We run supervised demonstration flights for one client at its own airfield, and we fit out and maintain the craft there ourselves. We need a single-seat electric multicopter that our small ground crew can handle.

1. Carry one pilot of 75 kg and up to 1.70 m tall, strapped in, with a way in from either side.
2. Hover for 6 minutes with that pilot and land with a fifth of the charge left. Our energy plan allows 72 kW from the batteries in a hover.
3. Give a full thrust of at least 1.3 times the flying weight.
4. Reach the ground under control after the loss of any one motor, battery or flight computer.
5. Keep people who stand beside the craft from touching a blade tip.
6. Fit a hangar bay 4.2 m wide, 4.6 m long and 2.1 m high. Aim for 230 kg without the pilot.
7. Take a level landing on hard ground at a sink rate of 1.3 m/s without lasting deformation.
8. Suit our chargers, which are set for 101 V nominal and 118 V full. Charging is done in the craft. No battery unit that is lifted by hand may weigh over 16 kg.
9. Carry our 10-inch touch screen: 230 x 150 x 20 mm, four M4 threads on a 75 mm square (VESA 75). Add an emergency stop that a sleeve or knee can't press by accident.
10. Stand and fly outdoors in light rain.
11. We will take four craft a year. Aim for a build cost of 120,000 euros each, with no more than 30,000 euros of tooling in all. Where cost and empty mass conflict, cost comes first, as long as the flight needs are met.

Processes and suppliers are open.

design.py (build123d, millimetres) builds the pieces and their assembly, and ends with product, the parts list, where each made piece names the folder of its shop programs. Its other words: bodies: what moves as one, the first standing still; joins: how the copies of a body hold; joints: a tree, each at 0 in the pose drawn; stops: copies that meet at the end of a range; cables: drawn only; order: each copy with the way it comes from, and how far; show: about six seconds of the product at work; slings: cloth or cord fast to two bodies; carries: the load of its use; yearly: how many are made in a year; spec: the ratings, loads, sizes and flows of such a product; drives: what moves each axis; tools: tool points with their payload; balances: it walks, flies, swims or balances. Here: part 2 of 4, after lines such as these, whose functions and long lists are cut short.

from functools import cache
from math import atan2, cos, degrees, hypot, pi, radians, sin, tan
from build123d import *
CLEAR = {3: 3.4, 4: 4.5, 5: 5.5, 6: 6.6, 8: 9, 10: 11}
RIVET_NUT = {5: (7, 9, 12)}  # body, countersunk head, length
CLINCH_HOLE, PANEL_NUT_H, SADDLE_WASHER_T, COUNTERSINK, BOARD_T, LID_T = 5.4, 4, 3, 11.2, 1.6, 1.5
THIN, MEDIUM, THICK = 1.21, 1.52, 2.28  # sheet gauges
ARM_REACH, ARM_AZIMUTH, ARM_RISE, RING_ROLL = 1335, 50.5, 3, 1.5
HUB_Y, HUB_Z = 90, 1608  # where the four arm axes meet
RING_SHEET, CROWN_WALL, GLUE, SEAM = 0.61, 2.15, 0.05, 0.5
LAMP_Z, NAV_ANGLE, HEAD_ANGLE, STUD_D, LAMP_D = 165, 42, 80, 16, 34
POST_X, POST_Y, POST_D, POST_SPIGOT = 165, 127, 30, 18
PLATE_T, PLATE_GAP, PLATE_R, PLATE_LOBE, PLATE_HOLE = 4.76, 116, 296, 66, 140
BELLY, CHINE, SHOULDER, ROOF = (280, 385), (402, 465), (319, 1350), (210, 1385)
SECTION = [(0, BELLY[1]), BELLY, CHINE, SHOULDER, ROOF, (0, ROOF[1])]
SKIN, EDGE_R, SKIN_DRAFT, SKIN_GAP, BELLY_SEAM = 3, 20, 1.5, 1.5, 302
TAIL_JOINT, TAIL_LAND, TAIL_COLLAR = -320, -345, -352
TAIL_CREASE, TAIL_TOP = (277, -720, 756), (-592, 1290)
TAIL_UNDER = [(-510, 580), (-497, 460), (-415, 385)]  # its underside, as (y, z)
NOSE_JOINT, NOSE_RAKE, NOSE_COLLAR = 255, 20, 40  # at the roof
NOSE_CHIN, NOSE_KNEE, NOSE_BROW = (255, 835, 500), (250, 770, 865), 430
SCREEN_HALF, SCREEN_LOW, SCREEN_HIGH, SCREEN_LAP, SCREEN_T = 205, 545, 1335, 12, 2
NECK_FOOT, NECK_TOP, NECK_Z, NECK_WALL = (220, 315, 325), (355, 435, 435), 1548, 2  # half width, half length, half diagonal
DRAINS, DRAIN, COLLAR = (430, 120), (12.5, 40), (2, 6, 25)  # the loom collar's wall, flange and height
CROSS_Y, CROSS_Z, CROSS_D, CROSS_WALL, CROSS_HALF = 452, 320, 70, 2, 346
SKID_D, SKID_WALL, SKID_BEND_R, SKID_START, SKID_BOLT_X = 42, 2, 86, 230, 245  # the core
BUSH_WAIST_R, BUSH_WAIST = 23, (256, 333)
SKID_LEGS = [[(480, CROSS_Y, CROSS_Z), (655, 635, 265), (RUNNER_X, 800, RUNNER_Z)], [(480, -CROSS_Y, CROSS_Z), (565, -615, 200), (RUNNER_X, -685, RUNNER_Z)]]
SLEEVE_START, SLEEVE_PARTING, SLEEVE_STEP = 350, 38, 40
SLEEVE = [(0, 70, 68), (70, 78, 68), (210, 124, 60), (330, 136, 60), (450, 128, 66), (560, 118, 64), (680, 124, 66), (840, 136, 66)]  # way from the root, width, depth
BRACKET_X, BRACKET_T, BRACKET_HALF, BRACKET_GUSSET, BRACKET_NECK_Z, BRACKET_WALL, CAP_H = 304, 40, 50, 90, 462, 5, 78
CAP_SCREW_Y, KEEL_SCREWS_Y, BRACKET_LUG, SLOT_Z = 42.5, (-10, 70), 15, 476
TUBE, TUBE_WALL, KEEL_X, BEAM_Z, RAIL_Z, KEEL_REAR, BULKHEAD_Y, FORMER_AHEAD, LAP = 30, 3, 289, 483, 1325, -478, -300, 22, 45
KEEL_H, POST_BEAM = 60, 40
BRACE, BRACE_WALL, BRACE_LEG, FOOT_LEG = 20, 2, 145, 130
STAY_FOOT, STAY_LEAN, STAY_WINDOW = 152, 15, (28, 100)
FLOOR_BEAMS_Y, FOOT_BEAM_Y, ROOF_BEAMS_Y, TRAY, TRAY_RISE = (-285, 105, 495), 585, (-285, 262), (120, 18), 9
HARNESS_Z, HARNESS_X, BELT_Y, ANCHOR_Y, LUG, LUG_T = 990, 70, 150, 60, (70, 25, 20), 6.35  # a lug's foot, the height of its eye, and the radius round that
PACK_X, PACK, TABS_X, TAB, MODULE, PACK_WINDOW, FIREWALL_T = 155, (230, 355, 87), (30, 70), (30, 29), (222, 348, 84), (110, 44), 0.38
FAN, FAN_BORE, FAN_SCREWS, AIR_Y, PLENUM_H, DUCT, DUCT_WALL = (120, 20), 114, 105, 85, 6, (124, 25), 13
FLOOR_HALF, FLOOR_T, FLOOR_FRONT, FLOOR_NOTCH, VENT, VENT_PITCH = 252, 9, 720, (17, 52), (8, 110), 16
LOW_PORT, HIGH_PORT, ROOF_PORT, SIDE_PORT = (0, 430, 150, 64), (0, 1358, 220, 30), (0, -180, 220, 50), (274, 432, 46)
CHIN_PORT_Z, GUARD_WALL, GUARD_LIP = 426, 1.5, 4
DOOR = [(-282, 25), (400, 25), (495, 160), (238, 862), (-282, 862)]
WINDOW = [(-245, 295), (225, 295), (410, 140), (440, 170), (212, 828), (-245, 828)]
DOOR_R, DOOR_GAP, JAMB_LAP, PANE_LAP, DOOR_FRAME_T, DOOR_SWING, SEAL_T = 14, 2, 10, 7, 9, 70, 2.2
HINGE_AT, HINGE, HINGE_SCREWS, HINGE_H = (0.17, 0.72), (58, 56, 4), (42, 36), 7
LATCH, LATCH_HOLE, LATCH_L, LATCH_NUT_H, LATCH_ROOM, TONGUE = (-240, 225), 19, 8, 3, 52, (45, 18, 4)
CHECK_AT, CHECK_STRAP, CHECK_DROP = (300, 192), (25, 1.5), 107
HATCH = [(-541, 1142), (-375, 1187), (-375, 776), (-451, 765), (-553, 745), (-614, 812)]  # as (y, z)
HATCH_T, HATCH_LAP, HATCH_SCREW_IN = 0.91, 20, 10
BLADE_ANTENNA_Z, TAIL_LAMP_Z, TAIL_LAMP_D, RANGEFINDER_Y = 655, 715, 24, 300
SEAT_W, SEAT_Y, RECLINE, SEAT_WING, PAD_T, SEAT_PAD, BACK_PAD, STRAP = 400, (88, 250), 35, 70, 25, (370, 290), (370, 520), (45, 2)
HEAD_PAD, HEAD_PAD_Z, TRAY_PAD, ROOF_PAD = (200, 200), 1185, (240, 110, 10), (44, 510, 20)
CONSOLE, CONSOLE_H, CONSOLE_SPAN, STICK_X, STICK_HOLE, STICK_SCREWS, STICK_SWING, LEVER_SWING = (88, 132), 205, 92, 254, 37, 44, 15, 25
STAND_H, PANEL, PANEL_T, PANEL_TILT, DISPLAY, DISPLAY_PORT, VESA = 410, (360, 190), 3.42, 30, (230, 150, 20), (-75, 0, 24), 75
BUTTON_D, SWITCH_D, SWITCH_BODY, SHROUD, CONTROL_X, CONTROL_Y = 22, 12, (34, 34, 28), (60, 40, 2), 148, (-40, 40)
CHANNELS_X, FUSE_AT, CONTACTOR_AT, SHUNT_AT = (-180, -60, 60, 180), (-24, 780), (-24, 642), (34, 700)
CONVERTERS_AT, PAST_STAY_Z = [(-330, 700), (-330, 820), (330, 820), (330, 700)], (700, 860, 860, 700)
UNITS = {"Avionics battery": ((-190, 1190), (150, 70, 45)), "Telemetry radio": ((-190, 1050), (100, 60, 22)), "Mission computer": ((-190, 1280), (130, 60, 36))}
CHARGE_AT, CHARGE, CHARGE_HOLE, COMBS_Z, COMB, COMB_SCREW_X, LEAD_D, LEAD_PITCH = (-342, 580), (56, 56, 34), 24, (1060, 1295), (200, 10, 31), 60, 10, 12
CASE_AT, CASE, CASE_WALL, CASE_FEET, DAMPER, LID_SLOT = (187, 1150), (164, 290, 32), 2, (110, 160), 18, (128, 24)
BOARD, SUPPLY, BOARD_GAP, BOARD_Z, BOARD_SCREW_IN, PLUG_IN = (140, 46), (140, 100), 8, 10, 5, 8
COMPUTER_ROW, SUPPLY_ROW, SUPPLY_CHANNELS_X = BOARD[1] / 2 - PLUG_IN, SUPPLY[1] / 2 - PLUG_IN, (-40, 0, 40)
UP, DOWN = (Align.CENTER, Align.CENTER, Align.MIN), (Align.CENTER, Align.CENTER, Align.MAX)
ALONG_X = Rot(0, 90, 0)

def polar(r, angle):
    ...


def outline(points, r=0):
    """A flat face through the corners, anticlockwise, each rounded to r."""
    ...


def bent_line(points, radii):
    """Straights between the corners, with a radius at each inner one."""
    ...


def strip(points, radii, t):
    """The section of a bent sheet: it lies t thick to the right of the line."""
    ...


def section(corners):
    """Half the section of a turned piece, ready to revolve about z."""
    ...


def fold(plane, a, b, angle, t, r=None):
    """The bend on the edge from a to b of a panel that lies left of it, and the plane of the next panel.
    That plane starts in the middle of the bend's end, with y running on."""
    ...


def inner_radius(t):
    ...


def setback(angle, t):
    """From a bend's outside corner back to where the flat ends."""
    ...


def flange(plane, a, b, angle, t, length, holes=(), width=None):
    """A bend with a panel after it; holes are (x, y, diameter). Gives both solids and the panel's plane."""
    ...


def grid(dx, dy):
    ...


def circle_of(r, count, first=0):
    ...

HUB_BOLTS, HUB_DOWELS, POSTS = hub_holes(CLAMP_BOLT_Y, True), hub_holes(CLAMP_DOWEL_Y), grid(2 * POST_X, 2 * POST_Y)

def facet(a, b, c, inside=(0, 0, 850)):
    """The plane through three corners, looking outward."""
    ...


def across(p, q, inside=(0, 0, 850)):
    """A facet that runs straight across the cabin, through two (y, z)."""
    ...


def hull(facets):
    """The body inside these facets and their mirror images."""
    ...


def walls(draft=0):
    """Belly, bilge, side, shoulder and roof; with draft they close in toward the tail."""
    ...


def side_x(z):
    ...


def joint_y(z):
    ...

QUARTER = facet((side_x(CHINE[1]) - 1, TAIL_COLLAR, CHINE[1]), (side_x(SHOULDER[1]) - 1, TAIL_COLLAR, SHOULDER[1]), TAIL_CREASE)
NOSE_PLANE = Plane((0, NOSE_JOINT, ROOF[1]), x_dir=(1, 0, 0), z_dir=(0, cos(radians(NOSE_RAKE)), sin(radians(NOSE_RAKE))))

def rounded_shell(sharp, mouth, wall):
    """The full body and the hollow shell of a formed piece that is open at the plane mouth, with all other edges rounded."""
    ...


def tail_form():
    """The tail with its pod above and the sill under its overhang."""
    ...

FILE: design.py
@cache
def nose_form():
    mouth = NOSE_PLANE.offset(-30)
    keel, chine = (BELLY[0], joint_y(BELLY[1]), BELLY[1]), (CHINE[0], joint_y(CHINE[1]), CHINE[1])
    cheek = facet(*((side_x(z), joint_y(z) + NOSE_COLLAR, z) for z in (CHINE[1], SHOULDER[1])), NOSE_KNEE)
    sharp = hull([*walls()[2:], across(keel[1:], NOSE_CHIN[1:]), facet(keel, chine, NOSE_CHIN), cheek, SCREEN_FACETS[0], SCREEN_FACETS[1], mouth.reverse()])
    return rounded_shell(sharp, mouth, SKIN)


SCREEN_FACETS = [across(NOSE_CHIN[1:], NOSE_KNEE[1:]), across(NOSE_KNEE[1:], (NOSE_BROW, ROOF[1]))]


@cache
def neck_form():
    """An eight-sided bowl that flares from the roof to the rings."""
    facets, middle = [], Vector(0, HUB_Y, 0)
    for angle, foot, top in zip((0, 90, ARM_AZIMUTH), NECK_FOOT, NECK_TOP):
        for turn in {angle, -angle}:
            u = Vector(*polar(1, turn))
            low = middle + u * foot + (0, 0, ROOF[1])
            facets.append(facet(low, middle + u * top + (0, 0, NECK_Z), low + (-u.Y, u.X, 0), (0, HUB_Y, NECK_Z)))
    mouth = Plane.XY.offset(NECK_Z + 20)
    return rounded_shell(hull([*facets, mouth, Plane.XY.offset(ROOF[1]).reverse()]), mouth, NECK_WALL)


DECK_Z = BEAM_Z + TUBE / 2
KEEL_Z = BEAM_Z + (KEEL_H - TUBE) / 2  # flush with the floor beams underneath
KEEL_TOP = KEEL_Z + KEEL_H / 2
PACKS_AT = [(sx * PACK_X, (a + b) / 2) for sx in (1, -1) for a, b in zip(FLOOR_BEAMS_Y, FLOOR_BEAMS_Y[1:])]
TAIL_MOUTH = Plane.XZ.offset(-TAIL_JOINT)
NOSE_FRAME = Plane(NOSE_PLANE.origin, x_dir=(-1, 0, 0), z_dir=NOSE_PLANE.z_dir)  # x across, y up the joint, z ahead
OVERHANG = across(TAIL_CREASE[1:], TAIL_UNDER[0])


def side_plane(sx):
    """The outside of a side wall: x along the cabin, y up from the chine. z looks out on the right, and in on the left."""
    up = Vector(sx * (SHOULDER[0] - CHINE[0]), 0, SHOULDER[1] - CHINE[1])
    return Plane((sx * CHINE[0], 0, CHINE[1]), x_dir=(0, 1, 0), z_dir=Vector(0, 1, 0).cross(up))


def quarter_plane(sx):
    """The same for the tail's quarter facet, with its origin in the middle of the hatch."""
    middle = QUARTER.intersect(Axis((0, *(sum(c) / len(HATCH) for c in zip(*HATCH))), (1, 0, 0)))
    ahead, out = Vector(0, 0, 1).cross(QUARTER.z_dir), QUARTER.z_dir
    return Plane((sx * middle.X, middle.Y, middle.Z), x_dir=(sx * ahead.X, ahead.Y, ahead.Z), z_dir=(out.X, sx * out.Y, sx * out.Z))


def layer(plane, sx, depth, t):
    """For a flat piece of thickness t whose outer face lies so deep under that wall."""
    return plane(sx).location * Pos(0, 0, -depth - t if sx > 0 else depth)


def spot(plane, sx, at, depth=0, turn=0):
    """On that wall, with z looking out of it."""
    return plane(sx).location * Pos(*at, -sx * depth) * Rot(0, 0, turn) * Rot(90 - 90 * sx, 0, 0)


def under_tail(z):
    return Plane(OVERHANG.intersect(Axis((0, 0, z), (0, 1, 0))), x_dir=(1, 0, 0), z_dir=OVERHANG.z_dir).location


HATCH_CORNERS = [tuple(quarter_plane(1).to_local_coords(QUARTER.intersect(Axis((0, y, z), (1, 0, 0)))))[:2] for y, z in HATCH]


def inset(corners, by):
    """The corners of a polygon with all its sides moved in."""
    points = [Vector(c) for c in corners]
    sense = 1 if sum(a.cross(b).Z for a, b in zip(points, [*points[1:], points[0]])) > 0 else -1
    lefts = [Vector(0, 0, sense).cross(b - a).normalized() for a, b in zip(points, [*points[1:], points[0]])]
    return [tuple(c + (a + b) * (by / (1 + a.dot(b))))[:2] for c, a, b in zip(points, [lefts[-1], *lefts], lefts)]


def hatch_screws():
    """One in each corner and one in the middle of the two long sides."""
    c = inset(HATCH_CORNERS, HATCH_SCREW_IN + 2)
    return c + [tuple((a + b) / 2 for a, b in zip(c[k], c[k - 1])) for k in (0, 2)]


def hatch_opening():
    return outline(inset(HATCH_CORNERS, HATCH_LAP + 2), 12)


def lying_plane(sx):
    """Level when the tail lies on its other side; a hatch is cut square to it."""
    out = walls(SKIN_DRAFT)[2].z_dir
    return Plane((0, 0, 0), z_dir=(sx * out.X, -out.Y, -out.Z))


def bracket_slot():
    """Lets a rear bracket through, and runs on to the tail's rim."""
    with BuildSketch() as s:
        with Locations((BRACKET_X + BRACKET_T / 2, -CROSS_Y - BRACKET_HALF - 2)):
            RectangleRounded(BRACKET_T + 10, 220, 10, align=(Align.CENTER, Align.MIN))
    return s.sketch


def make_tail():
    with BuildPart() as p:
        add(tail_form()[1])
        split(bisect_by=TAIL_MOUTH)
        for sx in (1, -1):
            extrude(quarter_plane(sx) * hatch_opening(), amount=10, dir=lying_plane(sx).z_dir, both=True, mode=Mode.SUBTRACT)
            with Locations(*(spot(quarter_plane, sx, at) for at in hatch_screws())):
                Hole(CLEAR[4] / 2, 10)
            extrude(Pos((sx - 1) * (BRACKET_X + BRACKET_T / 2), 0, 0) * bracket_slot(), amount=SLOT_Z, mode=Mode.SUBTRACT)
        with Locations(under_tail(BLADE_ANTENNA_Z), under_tail(TAIL_LAMP_Z)):
            Hole(STUD_D / 2 + 0.25, 10)
    return p.part


def make_hatch():
    with BuildPart() as p:
        with BuildSketch():
            add(outline(HATCH_CORNERS, 14))
            with Locations(*hatch_screws()):
                Circle(CLEAR[4] / 2, mode=Mode.SUBTRACT)
        extrude(amount=HATCH_T)
    return p.part


def make_hatch_frame():
    """Bonded behind the opening, it carries the nuts for the hatch's screws"""
    with BuildPart() as p:
        with BuildSketch():
            add(outline(inset(HATCH_CORNERS, 2), 12))
            add(hatch_opening(), mode=Mode.SUBTRACT)
            with Locations(*hatch_screws()):
                Circle(CLINCH_HOLE / 2, mode=Mode.SUBTRACT)
        extrude(amount=THIN)
    return p.part


def screen_opening():
    """Seen along the nose's own axis."""
    low, high = (NOSE_FRAME.to_local_coords(f.intersect(Axis((0, 0, z), (0, 1, 0)))).Y for f, z in zip(SCREEN_FACETS, (SCREEN_LOW, SCREEN_HIGH)))
    return outline([(-SCREEN_HALF, low), (SCREEN_HALF, low), (SCREEN_HALF, high), (-SCREEN_HALF, high)], 25)


def make_nose():
    with BuildPart() as p:
        add(NOSE_FRAME.to_local_coords(nose_form()[1]))
        split(bisect_by=Plane.XY)
        extrude(Pos(0, 0, 100) * screen_opening(), amount=300, mode=Mode.SUBTRACT)
    return p.part


def make_windscreen():
    """Bent at the knee, and bonded over the opening."""
    knee = Vector(0, *NOSE_KNEE[1:])
    ends = [(f.intersect(Axis((0, 0, z), (0, 1, 0))) - knee) for f, z in zip(SCREEN_FACETS, (SCREEN_LOW, SCREEN_HIGH))]
    angle = 180 - ends[0].get_angle(ends[1])
    back, wide = EDGE_R * tan(radians(angle / 2)), SCREEN_HALF + SCREEN_LAP
    start = Plane(knee + ends[0].normalized() * back + SCREEN_FACETS[0].z_dir * GLUE, x_dir=(-1, 0, 0), z_dir=SCREEN_FACETS[0].z_dir)
    bend, upper = fold(start, (wide, 0), (-wide, 0), -angle, SCREEN_T, EDGE_R + GLUE)
    with BuildPart() as p:
        add(bend)
        for plane, way, end in ((start, -1, ends[0]), (upper, 1, ends[1])):
            with BuildSketch(plane) as s:
                with Locations((0, way * (end.length - back + SCREEN_LAP) / 2)):
                    Rectangle(2 * wide, end.length - back + SCREEN_LAP)
                fillet(s.vertices().group_by(Axis.Y)[-1 if way > 0 else 0], 30)
            extrude(amount=SCREEN_T)
    return p.part


def roof_openings(post_d):
    """For the four posts and the loom."""
    with BuildSketch() as s:
        with Locations(*((x, HUB_Y + y) for x, y in POSTS)):
            Circle(post_d / 2)
        with Locations(ROOF_PORT[:2]):
            RectangleRounded(*ROOF_PORT[2:], 20)
    return s.sketch


def neck_drains():
    """At the floor's edge, where the roof falls away to the shoulders"""
    with BuildSketch() as s:
        with Locations(*((x, HUB_Y + y) for x, y in grid(*DRAINS))):
            SlotOverall(*DRAIN[::-1], rotation=90)
    return s.sketch


def make_neck():
    with BuildPart() as p:
        add(neck_form()[1])
        split(bisect_by=Plane.XY.offset(NECK_Z), keep=Keep.BOTTOM)
        extrude(Plane.XY.offset(ROOF[1]) * (roof_openings(POST_D + 2) + neck_drains()), amount=10, both=True, mode=Mode.SUBTRACT)
    return p.part


def make_loom_collar():
    """Stands round the loom in the neck and is filled with sealant, so that rain stays out of the cabin"""
    wall, brim, height = COLLAR
    with BuildPart() as p:
        for by, amount, mode in ((brim, wall, Mode.ADD), (wall, height, Mode.ADD), (0, height, Mode.SUBTRACT)):
            with BuildSketch():
                RectangleRounded(ROOF_PORT[2] + 2 * by, ROOF_PORT[3] + 2 * by, 20 + by)
            extrude(amount=amount, mode=mode)
    return p.part


@cache
def waist():
    """The outside of the cabin between tail and nose."""
    tube = Solid.extrude(Plane.XZ.offset(-TAIL_JOINT - SKIN_GAP) * outline(SECTION[1:-1] + [(-x, z) for x, z in SECTION[-2:0:-1]], EDGE_R).face(), (0, 1200, 0))
    return Shell([f.split(NOSE_PLANE.offset(-SKIN_GAP), Keep.BOTTOM) for f in tube.faces() if abs(f.normal_at().Y) < 0.5])


def hinge_places():
    """On the door's front edge in the side wall: (along, up) and the edge's direction."""
    low, high = Vector(DOOR[2]), Vector(DOOR[3])
    way = (high - low).normalized()
    return [(tuple(low + (high - low) * share + Vector(way.Y, -way.X) * DOOR_GAP / 2)[:2], degrees(atan2(way.Y, way.X)) - 90) for share in HINGE_AT]


def hinge_screws(leaf):
    """leaf is 1 on the cabin and -1 on the door."""
    return [tuple((Pos(*at) * Rot(0, 0, turn) * Pos(leaf * HINGE_SCREWS[0] / 2, y)).position)[:2] for at, turn in hinge_places() for y in (-HINGE_SCREWS[1] / 2, HINGE_SCREWS[1] / 2)]


def door_shape(grow):
    return outline(inset(DOOR, -grow), max(DOOR_R + grow, 3))


def make_side_panel(sx):
    """Half the roof, shoulder, side and bilge, bent hot from one sheet."""
    with BuildPart() as cutters:
        with Locations((SKIN_GAP / 2, 0, 0)):
            Box(1000, 2000, 2000, align=(Align.MAX, Align.CENTER, Align.MIN))
        Box(2 * BELLY_SEAM + SKIN_GAP, 2000, CHINE[1], align=UP)
        with Locations((BRACKET_X, CROSS_Y - BRACKET_GUSSET - 2, 0)):
            Box(2 * BRACKET_T + 8, BRACKET_GUSSET + BRACKET_HALF + 4, CHINE[1], align=(Align.CENTER, Align.MIN, Align.MIN))
        extrude(side_plane(1) * door_shape(DOOR_GAP), amount=10, both=True)
        with Locations(*(spot(side_plane, 1, at, -5) for at in hinge_screws(1))):
            Cylinder(CLEAR[4] / 2, 10, align=DOWN)
        extrude(Plane.XY.offset(ROOF[1]) * roof_openings(POST_D + 2), amount=10, both=True)
    with BuildPart() as p:
        add(Solid.thicken(Shell((waist() - cutters.part).faces()), -SKIN))
        if sx < 0:
            mirror(about=Plane.YZ, mode=Mode.REPLACE)
    return p.part


def make_belly():
    """Under each pack, one row of slots lets air in to its fan, and one lets air and cell gas out"""
    with BuildPart() as keep:
        Box(2 * BELLY_SEAM - SKIN_GAP, 2000, CHINE[1], align=UP)
        with Locations((0, RANGEFINDER_Y)):
            Hole(STUD_D / 2 + 0.2)
        with BuildSketch():
            with Locations(*PACKS_AT), GridLocations(VENT_PITCH, 2 * AIR_Y, 7, 2):
                SlotOverall(*VENT[::-1], rotation=90)
        extrude(amount=CHINE[1], mode=Mode.SUBTRACT)
    with BuildPart() as p:
        add(Solid.thicken(Shell([piece for f in waist().faces() if f.center().Z < CHINE[1] - 20 for piece in (f & keep.part).faces()]), -SKIN))
    return p.part


# ---------------------------------------------------------------- frame

SPAN = 2 * KEEL_X - TUBE
RAKE = tan(radians(NOSE_RAKE))
FLOOR_Z = DECK_Z + THIN
FLOOR_TOP = FLOOR_Z + FLOOR_T
TAB_ROWS = [sorted(x0 + s * dx for x0 in (-PACK_X, PACK_X) for dx in offsets for s in (-1, 1)) for offsets in (TABS_X[:1], TABS_X, TABS_X[1:])]
BEAM_TOPS = {y: DECK_Z for y in FLOOR_BEAMS_Y} | {FOOT_BEAM_Y: FLOOR_Z}  # the foot beam has no pack's tabs on it
FLOOR_SCREWS = [(x, y) for row, y in zip([*TAB_ROWS, TAB_ROWS[2]], BEAM_TOPS) for x in row]
KEEL_SCREWS = [sy * (dy - CROSS_Y) for sy in (1, -1) for dy in KEEL_SCREWS_Y]
CHARGE_SCREWS = [(CHARGE_AT[0] + dx, CHARGE_AT[1]) for dx, _ in circle_of(CHARGE[0] / 2 - 10, 2)]
COMB_SCREWS = [(sx * COMB_SCREW_X, z) for z in COMBS_Z for sx in (1, -1)]
PILLAR_H = RAIL_Z - TUBE / 2 - KEEL_TOP
STAY_L, STAY_HEAD_Z = STAY_FOOT / sin(radians(STAY_LEAN)), KEEL_TOP + STAY_FOOT / tan(radians(STAY_LEAN))
BULKHEAD_PLANE = Plane.XZ.offset(-BULKHEAD_Y)
FORMER_PLANE = Plane(NOSE_PLANE.offset(FORMER_AHEAD).origin, x_dir=(1, 0, 0), z_dir=-NOSE_PLANE.z_dir)
CHIN_PLANE = Plane((0, FLOOR_BEAMS_Y[2] + TUBE / 2, 0), x_dir=(-1, 0, 0), z_dir=(0, 1, 0))


def front_y(z):
    """The front face of the frame."""
    return joint_y(z) + (FORMER_AHEAD - THIN) / cos(radians(NOSE_RAKE))


def box_tube(width, height, wall):
    with BuildSketch() as s:
        Rectangle(width, height)
        Rectangle(width - 2 * wall, height - 2 * wall, mode=Mode.SUBTRACT)
    return s.sketch


def square_tube(side=TUBE, wall=TUBE_WALL):
    return box_tube(side, side, wall)

def make_keel(sx):
    """Stands on edge between the skid brackets; their screws pass the inner wall, and bear on the outer one."""
    with BuildPart() as p:
        extrude(Plane.XZ.offset(-KEEL_REAR) * box_tube(TUBE, KEEL_H, TUBE_WALL), amount=KEEL_REAR - front_y(DECK_Z))
        with Locations(*(Pos(-sx * TUBE / 2, y, BEAM_Z - KEEL_Z) * Rot(0, -90 * sx, 0) for y in KEEL_SCREWS)):
            CounterBoreHole(CLEAR[8] / 2, 7.5, 10)
    return p.part


def make_belt_lug():
    """Welded on the keel behind the pilot's hip; the lap belt's bolt stands in shear."""
    foot, eye, r = LUG
    with BuildPart() as p:
        with BuildSketch():
            add(outline([(-foot / 2, 0), (foot / 2, 0), (r, eye), (-r, eye)]))
            with Locations((0, eye)):
                Circle(r)
                Circle(CLEAR[10] / 2, mode=Mode.SUBTRACT)
        extrude(amount=LUG_T)
    return p.part


def make_rear_pillar():
    with BuildPart() as p:
        extrude(square_tube(), amount=PILLAR_H)
    return p.part


def make_front_pillar():
    """Raked like the nose joint, and mitred level at both ends."""
    half = PILLAR_H / cos(radians(NOSE_RAKE)) / 2
    with BuildPart() as p:
        extrude(square_tube(), amount=half + TUBE, both=True)
        for end in (1, -1):
            split(bisect_by=Plane((0, 0, end * half), z_dir=(0, -end * RAKE, -end)))
    return p.part


def make_top_rail():
    with BuildPart() as p:
        extrude(BULKHEAD_PLANE * square_tube(), amount=-800)
        split(bisect_by=Plane((0, front_y(RAIL_Z), 0), z_dir=(0, -1, -RAKE)))
    return p.part


def make_brace(corner, leg=BRACE_LEG):
    """Stiffens a corner of that angle in a side frame; the corner lies toward +y."""
    half = leg * sin(radians(corner / 2))
    with BuildPart() as p:
        extrude(square_tube(BRACE, BRACE_WALL), amount=half + BRACE, both=True)
        for end in (1, -1):
            split(bisect_by=Plane((0, 0, end * half), z_dir=(0, sin(radians(corner / 2)), end * cos(radians(corner / 2)))), keep=Keep.BOTTOM)
    return p.part


def brace_places(y, z, first, corner, leg=BRACE_LEG):
    """In both side frames; the corner opens from the direction first, counted from ahead toward up."""
    return [Pos(sx * KEEL_X, y, z) * Rot(first + corner / 2 + 180, 0, 0) * Pos(0, -leg * cos(radians(corner / 2)), 0) for sx in (1, -1)]


def make_rear_stay():
    """Props the rear pillar on the keel, over the skid bracket; its scarfed head is welded on through a window in the bulkhead."""
    lean = radians(STAY_LEAN)
    with BuildPart() as p:
        extrude(square_tube(BRACE, BRACE_WALL), amount=STAY_L + BRACE / tan(lean), both=True)
        split(bisect_by=Plane((0, 0, 0), z_dir=(0, -sin(lean), cos(lean))))
        split(bisect_by=Plane((0, 0, STAY_L), z_dir=(0, -cos(lean), -sin(lean))))
    return p.part


def make_roof_beam():
    with BuildPart() as p:
        extrude(Plane.YZ * square_tube(), amount=SPAN / 2, both=True)
    return p.part


def make_floor_beam():
    """With holes for rivet nuts in its upper wall."""
    with BuildPart() as p:
        add(make_roof_beam())
        with Locations(*((x, 0, TUBE / 2) for x in TAB_ROWS[1])):
            CounterSinkHole(RIVET_NUT[5][0] / 2, RIVET_NUT[5][1] / 2, 10, 90)
    return p.part


def make_harness_beam():
    """The shoulder straps are bolted through both its walls."""
    with BuildPart() as p:
        add(make_roof_beam())
        with Locations((-HARNESS_X, 0), (HARNESS_X, 0)):
            Hole(CLEAR[10] / 2)
    return p.part


POST_BEAM_Y = (ROOF_BEAMS_Y[0] - TUBE / 2, ROOF_BEAMS_Y[1] + TUBE / 2)


def make_post_beam():
    """Lies on the two roof beams and carries two posts; the pilot's head has the room between the two of them."""
    with BuildPart() as p:
        extrude(Plane.XZ.offset(-POST_BEAM_Y[0]) * square_tube(POST_BEAM), amount=POST_BEAM_Y[0] - POST_BEAM_Y[1])
        with Locations((0, HUB_Y - POST_Y, POST_BEAM / 2), (0, HUB_Y + POST_Y, POST_BEAM / 2)):
            CounterBoreHole(CLEAR[10] / 2, POST_SPIGOT / 2, 10)
    return p.part


def make_loom_tray():
    """Between the post beams, it shuts the loom off from the cabin on its way from the bulkhead to the roof."""
    half = POST_X - POST_BEAM / 2
    with BuildPart() as p:
        Box(2 * half, TRAY[0], THIN, align=(Align.CENTER, Align.MIN, Align.MIN))
        add(flange(Plane.XY, (half, TRAY[0]), (-half, TRAY[0]), 90 - TRAY_RISE, THIN, TRAY[1])[0])
    return p.part


def rim(plane, first, last, length, ends=16):
    """Flanges that carry the skin, for sides first to last of the section: the web's corners in its plane, and the solids."""
    corners = SECTION[1:-1] + [(-x, z) for x, z in SECTION[-2:0:-1]]
    seats = inset(corners, SKIN + GLUE)
    points, solids = [], []
    for k in range(first, last + 1):
        a, b = (plane.to_local_coords(plane.intersect(Axis((x, 0, z), (0, 1, 0)))) for x, z in (seats[k % 8], seats[(k + 1) % 8]))
        way = (b - a).normalized()
        out = Vector(way.Y, -way.X) * (-1 if plane.z_dir.Y > 0 else 1)
        run = plane.to_local_coords(plane.origin + (0, plane.z_dir.Y, 0))
        angle = out.get_angle(run - way * run.dot(way))
        a, b = a + way * (ends if k == first else 16) - out * setback(angle, THIN), b - way * (ends if k == last else 16) - out * setback(angle, THIN)
        points += [(a.X, a.Y), (b.X, b.Y)]
        solids += flange(plane, *((b, a) if plane.z_dir.Y > 0 else (a, b)), angle, THIN, length - setback(angle, THIN))[0]
    return points, solids


def unit_screws():
    """Through the bulkhead, into each unit on its back."""
    pairs = [((x0 + dx, z), (0, 30)) for x0 in CHANNELS_X for dx, z in (FUSE_AT, CONTACTOR_AT, SHUNT_AT)] + [(at, (0, 30)) for at in CONVERTERS_AT]
    pairs += [(at, (size[0] / 2 - 10, 0)) for at, size in UNITS.values()]
    return [(x + s * dx, z + s * dz) for (x, z), (dx, dz) in pairs for s in (1, -1)] + [(CASE_AT[0] + dx, CASE_AT[1] + dz) for dx, dz in grid(*CASE_FEET)]


def make_bulkhead():
    points, flanges = rim(BULKHEAD_PLANE, 0, 7, LAP)
    with BuildPart() as p:
        with BuildSketch(BULKHEAD_PLANE):
            add(outline(points))
            with Locations((-KEEL_X, KEEL_Z), (KEEL_X, KEEL_Z)):
                Rectangle(TUBE + 0.6, KEEL_H + 0.6, mode=Mode.SUBTRACT)
            with Locations((-KEEL_X, STAY_HEAD_Z), (KEEL_X, STAY_HEAD_Z)):
                RectangleRounded(*STAY_WINDOW, 4, mode=Mode.SUBTRACT)
            for x, z, w, h in (LOW_PORT, HIGH_PORT):
                with Locations((x, z)):
                    RectangleRounded(w, h, 10, mode=Mode.SUBTRACT)
            with Locations((-SIDE_PORT[0], SIDE_PORT[1]), SIDE_PORT[:2]):
                Circle(SIDE_PORT[2] / 2, mode=Mode.SUBTRACT)
            with Locations(CHARGE_AT):
                Circle(CHARGE_HOLE / 2, mode=Mode.SUBTRACT)
            with Locations(*unit_screws(), *CHARGE_SCREWS):
                Circle(CLEAR[4] / 2, mode=Mode.SUBTRACT)
            with Locations(*COMB_SCREWS):
                Circle(2, mode=Mode.SUBTRACT)
        extrude(amount=THIN)
        add(flanges)
    return p.part


def make_edge_guard(width, height, r):
    """Keeps the cables off the edge of a port."""
    with BuildPart() as p:
        for grow, amount in ((GUARD_LIP, GUARD_WALL), (-0.2, -THIN - 0.6)):
            with BuildSketch():
                for by, mode in ((grow, Mode.ADD), (-GUARD_WALL, Mode.SUBTRACT)):
                    if width > 2 * r:
                        RectangleRounded(width + 2 * by, height + 2 * by, r + by, mode=mode)
                    else:
                        Circle(r + by, mode=mode)
            extrude(amount=amount)
    return p.part


def make_front_former():
    """An arch on the front pillars, to which nose, side panels and door hinges are fastened."""
    points, flanges = rim(FORMER_PLANE, 1, 5, LAP, 45)
    top, foot = ((z - FORMER_PLANE.origin.Z) / FORMER_PLANE.y_dir.Z for z in (RAIL_Z - TUBE / 2, KEEL_TOP + 6))
    inner = SPAN / 2 + 4
    with BuildPart() as p:
        extrude(FORMER_PLANE * outline(points + [(-inner - TUBE, foot), (-inner, foot), (-inner, top - 30), (30 - inner, top), (inner - 30, top), (inner, top - 30), (inner, foot), (inner + TUBE, foot)]), amount=THIN)
        add(flanges)
        with Locations(*(spot(side_plane, sx, at) for sx in (1, -1) for at in hinge_screws(1))):
            Hole(CLINCH_HOLE / 2, 8)
    return p.part


def make_chin_former():
    """Under the third beam; it carries belly and bilges, and the instrument leads pass through it."""
    points, flanges = rim(CHIN_PLANE, -2, 0, LAP - 5)
    edge, low = SPAN / 2 - 15, BEAM_Z - TUBE / 2 - 4
    with BuildPart() as p:
        extrude(CHIN_PLANE * outline(points + [(points[-1][0], low), (-edge, low), (-edge, BEAM_Z + 5), (edge, BEAM_Z + 5), (edge, low), (points[0][0], low)]), amount=THIN)
        add(flanges)
        with Locations(CHIN_PLANE.location * Pos(0, CHIN_PORT_Z)):
            Hole(SIDE_PORT[2] / 2, 5)
    return p.part


def make_floor():
    """One of two boards, each over two packs; it is notched for the instrument stand and its leads."""
    rear, neck, (deep, long) = BULKHEAD_Y + 2, FOOT_BEAM_Y + TUBE / 2 + 3, FLOOR_NOTCH
    with BuildPart() as p:
        with BuildSketch():
            add(outline([(SEAM, rear), (FLOOR_HALF, rear), (FLOOR_HALF, neck), (FLOOR_HALF - 40, FLOOR_FRONT), (SEAM, FLOOR_FRONT), (SEAM, neck), (deep, neck), (deep, neck - long), (SEAM, neck - long)], 3))
            with Locations(*(at for at in FLOOR_SCREWS if at[0] > 0)):
                Circle(CLEAR[5] / 2, mode=Mode.SUBTRACT)
        extrude(amount=FLOOR_T / 2, both=True)
    return p.part


# ---------------------------------------------------------------- battery packs

SOCKETS_Y, SERVICE_Y, SOCKET_Z, PIN_R, PIN_DEPTH = (-34, -8, 34), (-18, 18), 35, 8, 14
FAN_HOLES = [(x, AIR_Y + y) for x, y in grid(FAN_SCREWS, FAN_SCREWS)]


def make_pack_case():
    """Hangs by four tabs between two floor beams. The module is sealed to its two plug windows, so air and cell gas pass only through its floor."""
    back = setback(90, THIN)
    x, y, high = PACK[0] / 2 - back, PACK[1] / 2 - back, PACK[2] - back - inner_radius(THIN)
    reach = (FLOOR_BEAMS_Y[1] - FLOOR_BEAMS_Y[0] - PACK[1]) / 2 - inner_radius(THIN)
    with BuildPart() as p:
        Box(2 * x, 2 * y, THIN, align=UP)
        with Locations((0, AIR_Y), (0, -AIR_Y)):
            Hole(FAN_BORE / 2)
        with Locations(*FAN_HOLES):
            Hole(CLEAR[4] / 2)
        for s, tabs in zip((-1, 1), TABS_X):
            side, wall = flange(Plane.XY, (s * x, -s * (y - 2)), (s * x, s * (y - 2)), 90, THIN, high)
            add(side)
            with BuildSketch(wall):
                with Locations((0, high / 2 - 8)):
                    RectangleRounded(*PACK_WINDOW, 8)
            extrude(amount=THIN, mode=Mode.SUBTRACT)
            end, wall = flange(Plane.XY, (s * (x - 2), s * y), (-s * (x - 2), s * y), 90, THIN, high)
            add(end)
            for at in (-tabs, tabs):
                add(flange(wall, (at + TAB[0] / 2, high), (at - TAB[0] / 2, high), -90, THIN, TAB[1], [(0, reach, CLEAR[5])])[0])
    return p.part


def make_module():
    """168 cells of size 21700 stand 1 apart in a shut housing with their monitor. Air rises between the cells of one half and sinks through the other."""
    with BuildPart() as p:
        with BuildSketch():
            RectangleRounded(*MODULE[:2], 8)
        extrude(amount=MODULE[2])
        chamfer(p.edges().group_by(Axis.Z)[0], 2)
        with Locations(*(Pos(side * MODULE[0] / 2, y, SOCKET_Z) * ALONG_X for side, row in ((-1, SOCKETS_Y), (1, SERVICE_Y)) for y in row)):
            Hole(PIN_R, PIN_DEPTH)
        with Locations((0, AIR_Y), (0, -AIR_Y)):
            Hole(FAN_BORE / 2, PLENUM_H)
        with Locations(*FAN_HOLES, *((x, -y) for x, y in FAN_HOLES)):
            Hole(2, 11)
    return p.part


def make_battery_plug(size, drop, pins):
    """Looks toward the module's -x side."""
    with BuildPart() as p:
        with Locations((-MODULE[0] / 2 - 5, 0, SOCKET_Z - drop)):
            Box(*size, align=(Align.MAX, Align.CENTER, Align.CENTER))
        fillet(p.edges().filter_by(Axis.X), 4)
        with Locations(*(Pos(-MODULE[0] / 2 - 5, y, SOCKET_Z) * ALONG_X for y in pins)):
            Cylinder(PIN_R, PIN_DEPTH + 5, align=UP)
    return p.part


def make_pack_plug():
    """A right-angle plug for both poles and the bus; its uneven pins key it."""
    return make_battery_plug((16, 100, 40), 4, SOCKETS_Y)


def make_service_plug():
    """Holds the main fuse, in the middle of the cell string. A hand pulls it between keel and door sill, and that rail is dead."""
    return make_battery_plug((20, 70, 30), 0, SERVICE_Y)


def make_fan():
    side, height = FAN
    with BuildPart() as p:
        with BuildSketch():
            RectangleRounded(side, side, 6)
            Circle(FAN_BORE / 2, mode=Mode.SUBTRACT)
            Circle(22)
            with Locations(*grid(FAN_SCREWS, FAN_SCREWS)):
                Circle(CLEAR[4] / 2, mode=Mode.SUBTRACT)
        extrude(amount=-height)
        with Locations((0, 0, -height / 2)), PolarLocations(39, 7):
            Box(38, 22, 1.2, rotation=(40, 0, 0))
    return p.part


def make_pack_duct():
    """Silicone sponge between pack and belly, round the fan and round the outlet; drawn unsqueezed."""
    side, height = DUCT
    with BuildPart() as p:
        with BuildSketch():
            RectangleRounded(side + 2 * DUCT_WALL, 2 * AIR_Y + side + 2 * DUCT_WALL, DUCT_WALL)
            with Locations((0, AIR_Y), (0, -AIR_Y)):
                RectangleRounded(side, side, 6, mode=Mode.SUBTRACT)
        extrude(amount=height)
    return p.part


def make_pack_lid():
    """The firewall between the cells and the cabin floor."""
    with BuildPart() as p:
        with BuildSketch():
            RectangleRounded(PACK[0] - 2 * THIN - 1, PACK[1] - 2 * THIN - 1, 4)
        extrude(amount=FIREWALL_T)
    return p.part


# ---------------------------------------------------------------- doors


def window_shape(grow):
    return outline(inset(WINDOW, -grow), 12)


def make_door_skin():
    with BuildPart() as p:
        with BuildSketch():
            add(door_shape(0))
            add(window_shape(0), mode=Mode.SUBTRACT)
            with Locations(*hinge_screws(-1)):
                Circle(CLEAR[4] / 2, mode=Mode.SUBTRACT)
            with Locations(LATCH):
                Circle(LATCH_HOLE / 2 + 0.15, mode=Mode.SUBTRACT)
        extrude(amount=MEDIUM)
    return p.part


def make_door_pane():
    with BuildPart() as p:
        extrude(window_shape(PANE_LAP), amount=SCREEN_T)
    return p.part


def make_door_frame(sx):
    """Stiffens the skin from inside, and leaves room for the latch's tongue; the check strap's stud is sunk under the skin"""
    rear, low = DOOR[0]
    with BuildPart() as p:
        with BuildSketch():
            add(door_shape(-JAMB_LAP - 2))
            add(window_shape(PANE_LAP + 0.5), mode=Mode.SUBTRACT)
            add(outline([(rear + 40, low + 40), (WINDOW[2][0] - 20, low + 40), (WINDOW[1][0] - 15, WINDOW[0][1] - 35), (LATCH[0] + 80, WINDOW[0][1] - 35), (LATCH[0] + 80, LATCH[1] - 80), (rear + 40, LATCH[1] - 80)], 12), mode=Mode.SUBTRACT)
            with Locations(LATCH):
                Circle(LATCH_ROOM, mode=Mode.SUBTRACT)
            with Locations(*hinge_screws(-1)):
                Circle(CLEAR[4] / 2, mode=Mode.SUBTRACT)
        extrude(amount=DOOR_FRAME_T)
        with Locations(Pos(*CHECK_AT, DOOR_FRAME_T) if sx > 0 else Pos(*CHECK_AT) * Rot(180, 0, 0)):
            CounterSinkHole(CLEAR[5] / 2, COUNTERSINK / 2, DOOR_FRAME_T, 90)
    return p.part


def make_latch_plate():
    """Doubles the skin where the frame is cut away round the latch"""
    with BuildPart() as p:
        with BuildSketch() as s:
            with Locations(LATCH):
                Circle(LATCH_ROOM - 0.5)
            add(door_shape(-JAMB_LAP - 2), mode=Mode.INTERSECT)
            fillet([v for v in s.vertices() if v.X < LATCH[0]], 4)
            with Locations(LATCH):
                Circle(LATCH_HOLE / 2 + 0.15, mode=Mode.SUBTRACT)
        extrude(amount=THICK)
    return p.part


CHECK_STUD = spot(side_plane, 1, CHECK_AT, MEDIUM + DOOR_FRAME_T)
CHECK_Z = CHECK_STUD.position.Z


def make_check_strap():
    """Hangs in a loop between door and console post. It is taut at the door's full swing, and takes the hand's force off the hinges"""
    (wide, t), post_x = CHECK_STRAP, KEEL_X + TUBE / 2
    top, foot = ((CHECK_STUD * Pos(0, y)).position for y in (wide / 2, -CHECK_DROP))
    with BuildPart() as p:
        extrude(Plane.XZ * strip([(top.X, top.Z), (foot.X, foot.Z), (post_x, foot.Z), (post_x, top.Z)], [25, 25], t), amount=wide / 2, both=True)
        with Locations(Pos(0, -CHECK_AT[0], 0) * CHECK_STUD, Pos(post_x, 0, CHECK_Z) * ALONG_X):
            Hole(CLEAR[5] / 2, 2 * t)
    return p.part


def make_jamb():
    """Bonded behind the door opening: the door shuts on its face, and the latch catches behind it"""
    with BuildPart() as p:
        with BuildSketch():
            add(door_shape(JAMB_LAP))
            add(door_shape(-JAMB_LAP), mode=Mode.SUBTRACT)
        extrude(amount=THICK)
    return p.part


def make_door_seal():
    """Soft foam, drawn unsqueezed: the shut door presses it by 30%"""
    with BuildPart() as p:
        with BuildSketch():
            add(door_shape(-1))
            add(door_shape(1 - JAMB_LAP), mode=Mode.SUBTRACT)
        extrude(amount=SEAL_T)
    return p.part


def make_hinge_leaf(leaf):
    """Half of a torque hinge along y: leaf 1 on the cabin has the pin, leaf -1 on the door a lug that stops against the cabin"""
    width, length, t = HINGE
    pin = Pos(0, 0, HINGE_H) * Rot(90, 0, 0)
    with BuildPart() as p:
        with Locations((leaf * (width / 4 + 1), 0, 0)):
            Box(width / 2 - 2, length, t, align=UP)
        with Locations(pin):
            Cylinder(6.3, length + 1, mode=Mode.SUBTRACT)
        if leaf > 0:
            Box(38, 16, t, align=UP, mode=Mode.SUBTRACT)
        for y, long in ((-19, 18), (19, 18)) if leaf > 0 else ((0, 19.6),):
            with Locations(Pos(0, y, 0) * pin):
                Cylinder(6, long)
            with Locations((leaf * 5, y, 0)):
                Box(6, long, t + 2, align=UP)
        with Locations(pin):
            Cylinder(3 if leaf > 0 else 3.03, length, mode=Mode.ADD if leaf > 0 else Mode.SUBTRACT)
        if leaf < 0:
            with Locations(Pos(0, 0, HINGE_H) * Rot(0, -DOOR_SWING, 0) * Pos(10, 0, -HINGE_H)):
                Box(13, 14, 6, align=UP)
        with Locations(*((leaf * HINGE_SCREWS[0] / 2, y) for y in (-HINGE_SCREWS[1] / 2, HINGE_SCREWS[1] / 2))):
            Hole(CLEAR[4] / 2)
    return p.part


TONGUE_DEPTH, TONGUE_CRANK = LATCH_L + 0.2, LATCH_L + 0.1 - SKIN - THICK


def make_latch_body():
    """A quarter-turn latch with a detent; a slot in its flange limits the knob"""
    with BuildPart() as p:
        revolve(section([(6.05, 3), (15, 3, 1), (15, 0), (LATCH_HOLE / 2, 0), (LATCH_HOLE / 2, -LATCH_L), (6.05, -LATCH_L)]))
        with BuildSketch(Plane.XY.offset(1)):
            SlotArc(Edge.make_circle(10, start_angle=0, end_angle=90), 3)
        extrude(amount=2, mode=Mode.SUBTRACT)
    return p.part


def make_latch_knob():
    with BuildPart() as p:
        revolve(section([(0, 6), (13, 6, 1), (13, 3.05), (6, 3.05), (6, -TONGUE_DEPTH), (0, -TONGUE_DEPTH)]))
        with BuildSketch(Plane.XY.offset(5)):
            SlotOverall(44, 7)
        extrude(amount=10)
        with Locations((10, 0, 1.2)):
            Cylinder(1.45, 3, align=UP)
        with Locations((0, 0, -TONGUE_DEPTH)):
            Box(8, 8, TONGUE[2], align=DOWN)
        with Locations((0, 0, -TONGUE_DEPTH - TONGUE[2])):
            Cylinder(2.5, 10, align=UP, mode=Mode.SUBTRACT)
    return p.part


def make_latch_nut():
    with BuildPart() as p:
        with BuildSketch():
            RegularPolygon(12, 6, major_radius=False)
            Circle(LATCH_HOLE / 2, mode=Mode.SUBTRACT)
        extrude(amount=LATCH_NUT_H)
    return p.part


def make_tongue():
    """The ramps on its edges draw the door on to the seal; its upturned tail is the inside handle"""
    (reach, wide, t), face = TONGUE, -TONGUE_CRANK
    with BuildPart() as p:
        extrude(Plane.XZ * strip([(reach, face), (25, face), (17, 0), (-32, 0), (-32, 22)], [t + 2, 2, t + 2], t), amount=wide / 2, both=True)
        for s in (1, -1):
            extrude(Plane.YZ.offset(reach) * outline([(s * (wide / 2 - 6), face), (s * wide / 2, face), (s * wide / 2, face + 1.5)]), amount=-22, mode=Mode.SUBTRACT)
        Box(8.1, 8.1, 4 * t, mode=Mode.SUBTRACT)
    return p.part


# ---------------------------------------------------------------- seat and controls

SEAT_SCREWS = [(x, y) for x, y in FLOOR_SCREWS if y == FLOOR_BEAMS_Y[1] and abs(x) < SEAT_W / 2]
CONSOLE_Y = CHECK_AT[0] + CONSOLE_SPAN / 2
SEAT_TOP = HARNESS_Z + TUBE / 2 + MEDIUM


@cache
def seat_panels():
    """The solids behind the pan, and the plane of the back."""
    r, lean, half = inner_radius(MEDIUM), radians(RECLINE), SEAT_W / 2
    high = (SEAT_TOP - MEDIUM - FLOOR_TOP - (2 * r + MEDIUM) * (1 - sin(lean))) / cos(lean)
    bend, back = fold(Plane.XY, (-half, SEAT_Y[0]), (half, SEAT_Y[0]), 90 - RECLINE, MEDIUM)
    solids = [bend, Solid.make_box(SEAT_W, high, MEDIUM, back.shift_origin(back.from_local_coords((-half, 0))))]
    for s in (1, -1):
        solids += flange(back, *[(s * half, 120), (s * half, high - 60)][::s], 60, MEDIUM, SEAT_WING)[0]
    start = fold(back, (half, high), (-half, high), RECLINE - 90, MEDIUM)[1].origin.Y
    holes = [(x, start - FLOOR_BEAMS_Y[0], CLEAR[10]) for x in (-HARNESS_X, HARNESS_X)]
    return solids + flange(back, (half, high), (-half, high), RECLINE - 90, MEDIUM, start - BULKHEAD_Y - 2, holes)[0], back


def make_seat():
    """Reclined, so that the crown of a pilot of 1.70 m is at 1300, between the post beams; it comes out through either door."""
    with BuildPart() as p:
        with BuildSketch() as s:
            with Locations((0, sum(SEAT_Y) / 2)):
                Rectangle(SEAT_W, SEAT_Y[1] - SEAT_Y[0])
            fillet(s.vertices().group_by(Axis.Y)[-1], 30)
            with Locations(*SEAT_SCREWS):
                Circle(CLEAR[5] / 2, mode=Mode.SUBTRACT)
        extrude(amount=MEDIUM)
        add(seat_panels()[0])
    return p.part


def make_pad(size, t=PAD_T):
    with BuildPart() as p:
        with BuildSketch():
            RectangleRounded(*size, 30)
        extrude(amount=t)
    return p.part


def make_roof_pad():
    """Under a post beam; the roof screws lie sunk in it."""
    with BuildPart() as p:
        with BuildSketch():
            with Locations((0, sum(ROOF_BEAMS_Y) / 2)):
                RectangleRounded(*ROOF_PAD[:2], 10)
            with Locations((0, HUB_Y - POST_Y), (0, HUB_Y + POST_Y)):
                Circle(9, mode=Mode.SUBTRACT)
        extrude(amount=ROOF_PAD[2])
    return p.part


BACK_PAD_PLACE = Pos(0, 0, FLOOR_TOP) * seat_panels()[1].location * Pos(0, 55 + BACK_PAD[1] / 2, MEDIUM)
CUSHION_Z = FLOOR_TOP + MEDIUM + PAD_T


def make_harness():
    """Two shoulder straps and a lap belt, lying buckled on the cushions; its end plates take M10 bolts."""
    wide, t = STRAP
    end_x, eye_z = KEEL_X - LUG_T / 2 - t, KEEL_TOP + LUG[1]
    on_pad = lambda y: tuple((BACK_PAD_PLACE * Pos(0, y, PAD_T + 1)).position)[1:]
    shoulder = [(BELT_Y, CUSHION_Z), (on_pad(-BACK_PAD[1] / 2 + 40)[0] + 40, CUSHION_Z), on_pad(-BACK_PAD[1] / 2 + 40), on_pad(BACK_PAD[1] / 2 + 8), (BULKHEAD_Y + 50, SEAT_TOP), (BULKHEAD_Y + 2, SEAT_TOP)]
    half = [(end_x, eye_z - 8), (end_x, eye_z + 35), (SEAT_PAD[0] / 2 + 6, CUSHION_Z)]
    with BuildPart() as p:
        extrude(Plane.XZ.offset(-BELT_Y) * strip(half + [(-x, z) for x, z in half[::-1]], [5] * 4, t), amount=wide / 2, both=True)
        with BuildSketch(Plane.YZ.offset(end_x + t / 2), Plane.YZ.offset(-end_x - t / 2)):
            SlotCenterPoint(((ANCHOR_Y + BELT_Y) / 2, eye_z + 4), (ANCHOR_Y, eye_z), 30)
            with Locations((ANCHOR_Y, eye_z)):
                Circle(CLEAR[10] / 2, mode=Mode.SUBTRACT)
        extrude(amount=t / 2, both=True)
        for x in (-HARNESS_X, HARNESS_X):
            extrude(Plane.YZ.offset(x) * strip(shoulder, [10] * 4, t), amount=wide / 2, both=True)
        with Locations((0, BELT_Y, CUSHION_Z)):
            Cylinder(32, 16, align=UP)
        with Locations(*((x, FLOOR_BEAMS_Y[0], SEAT_TOP + t) for x in (-HARNESS_X, HARNESS_X))):
            Hole(CLEAR[10] / 2, t)
    return p.part


def make_console_post(strap):
    """Two stand on each keel; the rear one takes the door's check strap."""
    with BuildPart() as p:
        extrude(square_tube(), amount=CONSOLE_H)
        if strap:
            with Locations(Pos(TUBE / 2, 0, CHECK_Z - KEEL_TOP) * ALONG_X):
                CounterSinkHole(RIVET_NUT[5][0] / 2, RIVET_NUT[5][1] / 2, 10, 90)
    return p.part


def make_console():
    """Reaches inboard from its posts, so that the hand on the stick stays clear of the door."""
    with BuildPart() as p:
        with BuildSketch():
            with Locations((KEEL_X + TUBE / 2 + 5 - STICK_X - CONSOLE[0] / 2, 0)):
                RectangleRounded(*CONSOLE, 10)
            Circle(STICK_HOLE / 2, mode=Mode.SUBTRACT)
            with Locations(*grid(STICK_SCREWS, STICK_SCREWS)):
                Circle(CLEAR[4] / 2, mode=Mode.SUBTRACT)
        extrude(amount=PLATE_T)
    return p.part


def make_stick_body(lever):
    """Under the console's top; its gate ends the stick's swing."""
    swing = radians(LEVER_SWING if lever else STICK_SWING)
    gate = [(5.05 / cos(swing), 0), (5.05 / cos(swing) + 9 * tan(swing), 9)]
    with BuildPart() as p:
        with BuildSketch():
            RectangleRounded(56, 56, 5)
        extrude(amount=-48)
        Cylinder(STICK_HOLE / 2 - 0.5, 9, align=UP)
        with Locations(*grid(STICK_SCREWS, STICK_SCREWS)):
            Cylinder(2, 10, align=DOWN, mode=Mode.SUBTRACT)
        if lever:
            Cylinder(13.05, 20.1, rotation=(0, 90, 0), mode=Mode.SUBTRACT)
            extrude(Plane.YZ * outline(gate + [(-y, z) for y, z in gate[::-1]]), amount=5.2, both=True, mode=Mode.SUBTRACT)
        else:
            Sphere(13.05, mode=Mode.SUBTRACT)
            revolve(section([(0, 0), *gate, (0, 9)]), mode=Mode.SUBTRACT)
    return p.part


def make_stick(lever):
    grip, top = (70, 104) if lever else (30, 140)
    with BuildPart() as p:
        revolve(section([(0, 0), (5, 0), (5, grip), (15, grip, 4), (16, top, 7), (0, top)]))
        if lever:
            Cylinder(13, 20, rotation=(0, 90, 0))
        else:
            Sphere(13)
    return p.part


STAND_TOP = Pos(0, 0, STAND_H) * Rot(90 - PANEL_TILT, 0, 0)  # z looks at the pilot


def make_stand():
    """Stands on the foot beam, between the pilot's shins."""
    with BuildPart() as p:
        extrude(square_tube(), amount=STAND_H + TUBE)
        split(bisect_by=Plane(STAND_TOP), keep=Keep.BOTTOM)
    return p.part


def make_instrument_panel():
    with BuildPart() as p:
        with BuildSketch():
            RectangleRounded(*PANEL, 20)
            with Locations(*grid(VESA, VESA)):
                Circle(CLEAR[4] / 2, mode=Mode.SUBTRACT)
            with Locations(DISPLAY_PORT[:2]):
                Circle(DISPLAY_PORT[2] / 2, mode=Mode.SUBTRACT)
            for y, d in zip(CONTROL_Y, (SWITCH_D, BUTTON_D)):
                with Locations((-CONTROL_X, y), (CONTROL_X, y)):
                    Circle(d / 2 + 0.2, mode=Mode.SUBTRACT)
        extrude(amount=PANEL_T)
    return p.part


def make_display():
    """A touch screen with VESA 75 holes."""
    with BuildPart() as p:
        with BuildSketch():
            RectangleRounded(*DISPLAY[:2], 8)
        extrude(amount=DISPLAY[2])
        with Locations((0, 0, DISPLAY[2])):
            Box(DISPLAY[0] - 16, DISPLAY[1] - 16, 2, mode=Mode.SUBTRACT)
        with Locations(*grid(VESA, VESA)):
            Cylinder(2, 10, align=UP, mode=Mode.SUBTRACT)
    return p.part


# ---------------------------------------------------------------- electrics

STUD_L, SLEEVE_L, TERMINAL_Z = 12, 6, 26


def make_stud_unit(d, height, stud=STUD_D):
    """A lamp, button, antenna or sensor that is held in a panel by a nut on its hollow stud."""
    with BuildPart() as p:
        Cylinder(d / 2, height, align=UP)
        fillet(p.edges().sort_by(Axis.Z)[-1], min(0.7 * height, 0.4 * d))
        Cylinder(stud / 2, STUD_L, align=DOWN)
    return p.part


def make_toggle():
    """Four poles, in a body behind the panel."""
    with BuildPart() as p:
        revolve(section([(0, 28), (2.5, 28, 1), (1.8, 7), (SWITCH_D / 2, 7, 0.5), (SWITCH_D / 2, -PANEL_T), (0, -PANEL_T)]))
        with Locations((0, 0, -PANEL_T)):
            Box(*SWITCH_BODY, align=DOWN)
    return p.part


def make_stop_shroud():
    """Stands higher than the stop button, so that only a finger can press it"""
    d, height, wall = SHROUD
    with BuildPart() as p:
        revolve(section([(BUTTON_D / 2 + 0.2, 0), (d / 2, 0, 1), (d / 2, height, 0.6), (d / 2 - wall, height, 0.6), (d / 2 - wall, wall), (BUTTON_D / 2 + 0.2, wall)]))
    return p.part


def make_blade_antenna():
    with BuildPart() as p:
        for z, x, y, sweep_back in ((0, 13, 20, 0), (85, 4, 10, -22)):
            with BuildSketch(Plane.XY.offset(z)):
                with Locations((0, sweep_back)):
                    Ellipse(x, y)
        loft()
        Cylinder(STUD_D / 2, STUD_L, align=DOWN)
    return p.part


def make_box_unit(size):
    """A cased unit with two M4 holes in its back"""
    with BuildPart() as p:
        with BuildSketch():
            RectangleRounded(*size[:2], 5)
        extrude(amount=size[2])
        chamfer(p.edges().group_by(Axis.Z)[-1], 2)
        with Locations(*circle_of(size[0] / 2 - 10, 2)):
            Cylinder(2, 10, align=UP, mode=Mode.SUBTRACT)
    return p.part

def make_charge_socket():
    """Inside the left door, with touch-proof contacts under a cap; its leads leave through a sleeve in the bulkhead"""
    with BuildPart() as p:
        add(make_box_unit(CHARGE))
        Cylinder(CHARGE_HOLE / 2 - 0.3, SLEEVE_L, align=DOWN)
        with Locations((0, 0, CHARGE[2])):
            Cylinder(CHARGE[0] / 2 - 6, 2, align=UP)
    return p.part


def make_comb():
    """Grips the sixteen power leads on their way up the bulkhead"""
    with BuildPart() as p:
        with BuildSketch(Plane.XZ):
            with Locations((0, COMB[2] / 2)):
                RectangleRounded(COMB[0], COMB[2], 1.5)
            with Locations((0, TERMINAL_Z)), GridLocations(LEAD_PITCH, 0, 16, 1):
                Circle(LEAD_D / 2, mode=Mode.SUBTRACT)
                Rectangle(0.8 * LEAD_D, LEAD_D, align=(Align.CENTER, Align.MIN), mode=Mode.SUBTRACT)
        extrude(amount=COMB[1] / 2, both=True)
        with Locations(*circle_of(COMB_SCREW_X, 2)):
            Hole(1.35, 10)
    return p.part


def make_power_unit(width, length, can):
    """A fuse holder, contactor, shunt or converter: shrouded terminals at both ends, two M4 holes in its back"""
    with BuildPart() as p:
        with BuildSketch():
            RectangleRounded(width, length, 6)
        extrude(amount=12)
        with Locations(Pos(0, 0, TERMINAL_Z - 7)):
            Box(width - 4, length, 38)
        if can:
            Cylinder(width / 2 - 1, can, align=UP)
        with Locations((0, -30), (0, 30)):
            Cylinder(2, 10, align=UP, mode=Mode.SUBTRACT)
    return p.part


def board_screws(size):
    return grid(size[0] - 2 * BOARD_SCREW_IN, size[1] - 2 * BOARD_SCREW_IN)


BOARD_PITCH = BOARD[1] + BOARD_GAP
BOARDS_Y = [-1.5 * BOARD_PITCH, *((SUPPLY[1] + BOARD_GAP) / 2 + k * BOARD_PITCH for k in (-1, 0, 1))]  # the supply board is the lowest
BOARD_SCREWS = [(x, y0 + y) for y0, size in zip(BOARDS_Y, [SUPPLY] + [BOARD] * 3) for x, y in board_screws(size)]
LID_SCREWS = grid(CASE[0] - 10, CASE[1] - 10)


def make_avionics_case():
    """Holds the supply board and three flight computers, on rubber feet"""
    with BuildPart() as p:
        with BuildSketch():
            RectangleRounded(*CASE[:2], 5)
        extrude(amount=CASE[2])
        offset(amount=-CASE_WALL, openings=p.faces().sort_by(Axis.Z)[-1])
        for places, height in ((LID_SCREWS, CASE[2]), (BOARD_SCREWS, BOARD_Z)):
            with Locations(*places):
                Cylinder(3.6, height, align=UP)
            with Locations(*((*at, height) for at in places)):
                Hole(1.15, 9)
        with Locations(*grid(*CASE_FEET)):
            Hole(CLEAR[4] / 2)
    return p.part


def make_avionics_lid():
    """A slot wide enough for finger and plug lies over each row of sockets"""
    with BuildPart() as p:
        with BuildSketch():
            RectangleRounded(*CASE[:2], 5)
            with Locations(*((0, BOARDS_Y[0] + y) for y in (-SUPPLY_ROW, SUPPLY_ROW)), *((0, y + COMPUTER_ROW) for y in BOARDS_Y[1:])):
                RectangleRounded(*LID_SLOT, 3, mode=Mode.SUBTRACT)
            with Locations(*LID_SCREWS):
                Circle(1.6, mode=Mode.SUBTRACT)
        extrude(amount=LID_T)
    return p.part


def make_board(size):
    with BuildPart() as p:
        with BuildSketch():
            RectangleRounded(*size, 3)
            with Locations(*board_screws(size)):
                Circle(1.6, mode=Mode.SUBTRACT)
        extrude(amount=BOARD_T)
    return p.part


def make_flight_computer():
    return make_board(BOARD)


def make_supply_board():
    return make_board(SUPPLY)


def make_damper():
    with BuildPart() as p:
        revolve(section([(2, 0), (8, 0), (6.5, DAMPER / 2), (8, DAMPER), (2, DAMPER), (2, DAMPER - 8), (0, DAMPER - 8), (0, 8), (2, 8)]))
    return p.part


# ---------------------------------------------------------------- skids

BUSH_R = CROSS_D / 2 - CROSS_WALL - 0.15
BUSH_PROFILE = [(SKID_D / 2 + 0.15, SKID_START), (BUSH_R, SKID_START, 1), (BUSH_R, BUSH_WAIST[0]), *((BUSH_WAIST_R, x) for x in BUSH_WAIST), (BUSH_R, BUSH_WAIST[1]), (BUSH_R, CROSS_HALF),
                (CROSS_D / 2, CROSS_HALF), (CROSS_D / 2, SLEEVE_START), (SKID_D / 2 + 0.15, SLEEVE_START, 1)]


@cache
def skid_way(sx, start):
    """A skid's centre line, from the front cross tube to the rear one."""
    front, rear = ([(start, *leg[0][1:]), *leg] for leg in SKID_LEGS)
    return Wire(bent_line([(sx * x, y, z) for x, y, z in front + rear[::-1]], [SKID_BEND_R] * 6))


def sleeve_pull(sx):
    return Vector(sx * sin(radians(SLEEVE_PARTING)), 0, cos(radians(SLEEVE_PARTING)))


@cache
def sleeve_section(sx, run, grow):
    """The sleeve's oval so far along the skid: its middle, and its radii to the parting line and to the crest."""
    way, pull = skid_way(sx, SLEEVE_START), sleeve_pull(sx)
    from_root = min(run, way.length - run, SLEEVE[-1][0])
    (s0, w0, d0), (s1, w1, d1) = next(pair for pair in zip(SLEEVE, SLEEVE[1:]) if from_root <= pair[1][0])
    f, ahead = (1 - cos(pi * (from_root - s0) / (s1 - s0))) / 2, way % (run / way.length)
    inward = Vector(-sx, (0.4 if run < way.length / 2 else -0.4) * max(0, 1 - from_root / 500))
    level = (inward - ahead * ahead.dot(inward)).normalized()
    wide, deep = level * ((w0 + (w1 - w0) * f) / 2 + grow), ahead.cross(level) * ((d0 + (d1 - d0) * f) / 2 + grow)
    turn = atan2(-pull.dot(wide) / wide.length**2, pull.dot(deep) / deep.length**2)
    return way @ (run / way.length), wide * cos(turn) + deep * sin(turn), deep * cos(turn) - wide * sin(turn)


def sleeve_net(sx, half, grow=0):
    """The poles of each patch of the sleeve's upper (1) or lower (-1) half, in four rows along the skid."""
    length = skid_way(sx, SLEEVE_START).length
    leg = list(range(0, SLEEVE[-1][0] + 1, SLEEVE_STEP))
    runs = leg + [length - run for run in leg[::-1]]

    def poles(run):
        middle, parting, crest = sleeve_section(sx, run, grow)
        return [middle + parting, middle + parting + crest * 2 * half, middle - parting + crest * 2 * half, middle - parting]

    lead = lambda run, way, reach: [a + (b - a) * (reach * 10) for a, b in zip(poles(run), poles(run + way / 10))]
    return [[poles(a), lead(a, 1, (b - a) / 3), lead(b, -1, (b - a) / 3), poles(b)] for a, b in zip(runs, runs[1:])]


def sleeve_faces(sx, half, grow=0):
    return [Face.make_bezier_surface(rows, [[1, 1 / 3, 1 / 3, 1]] * 4) for rows in sleeve_net(sx, half, grow)]


def sleeve_rim(poles):
    return Edge.make_bezier(*poles, weights=[1, 1 / 3, 1 / 3, 1])


def skid_core(sx, start):
    way = skid_way(sx, start)
    with BuildPart() as p:
        with BuildSketch(Plane(way @ 0, z_dir=way % 0)):
            Circle(SKID_D / 2)
        sweep(path=way)
    return p.part


def make_skid_tube(sx):
    way = skid_way(sx, SKID_START)
    with BuildPart() as p:
        with BuildSketch(Plane(way @ 0, z_dir=way % 0)):
            Circle(SKID_D / 2)
            Circle(SKID_D / 2 - SKID_WALL, mode=Mode.SUBTRACT)
        sweep(path=way)
        with Locations(*[(sx * SKID_BOLT_X, y, CROSS_Z) for y in (CROSS_Y, -CROSS_Y)]):
            Cylinder(CLEAR[8] / 2, 60, rotation=(90, 0, 0), mode=Mode.SUBTRACT)
    return p.part


def make_skid_sleeve(sx):
    """The broad band: integral-skin foam, moulded round the core."""
    ends = [Face(Wire([sleeve_rim(sleeve_net(sx, half)[k][k]) for half in (1, -1)])) for k in (0, -1)]
    band = Solid(Shell(sleeve_faces(sx, 1) + sleeve_faces(sx, -1) + ends)).fix()
    with BuildPart() as p:
        add(band)
        add(skid_core(sx, SKID_START), mode=Mode.SUBTRACT)
    return p.part
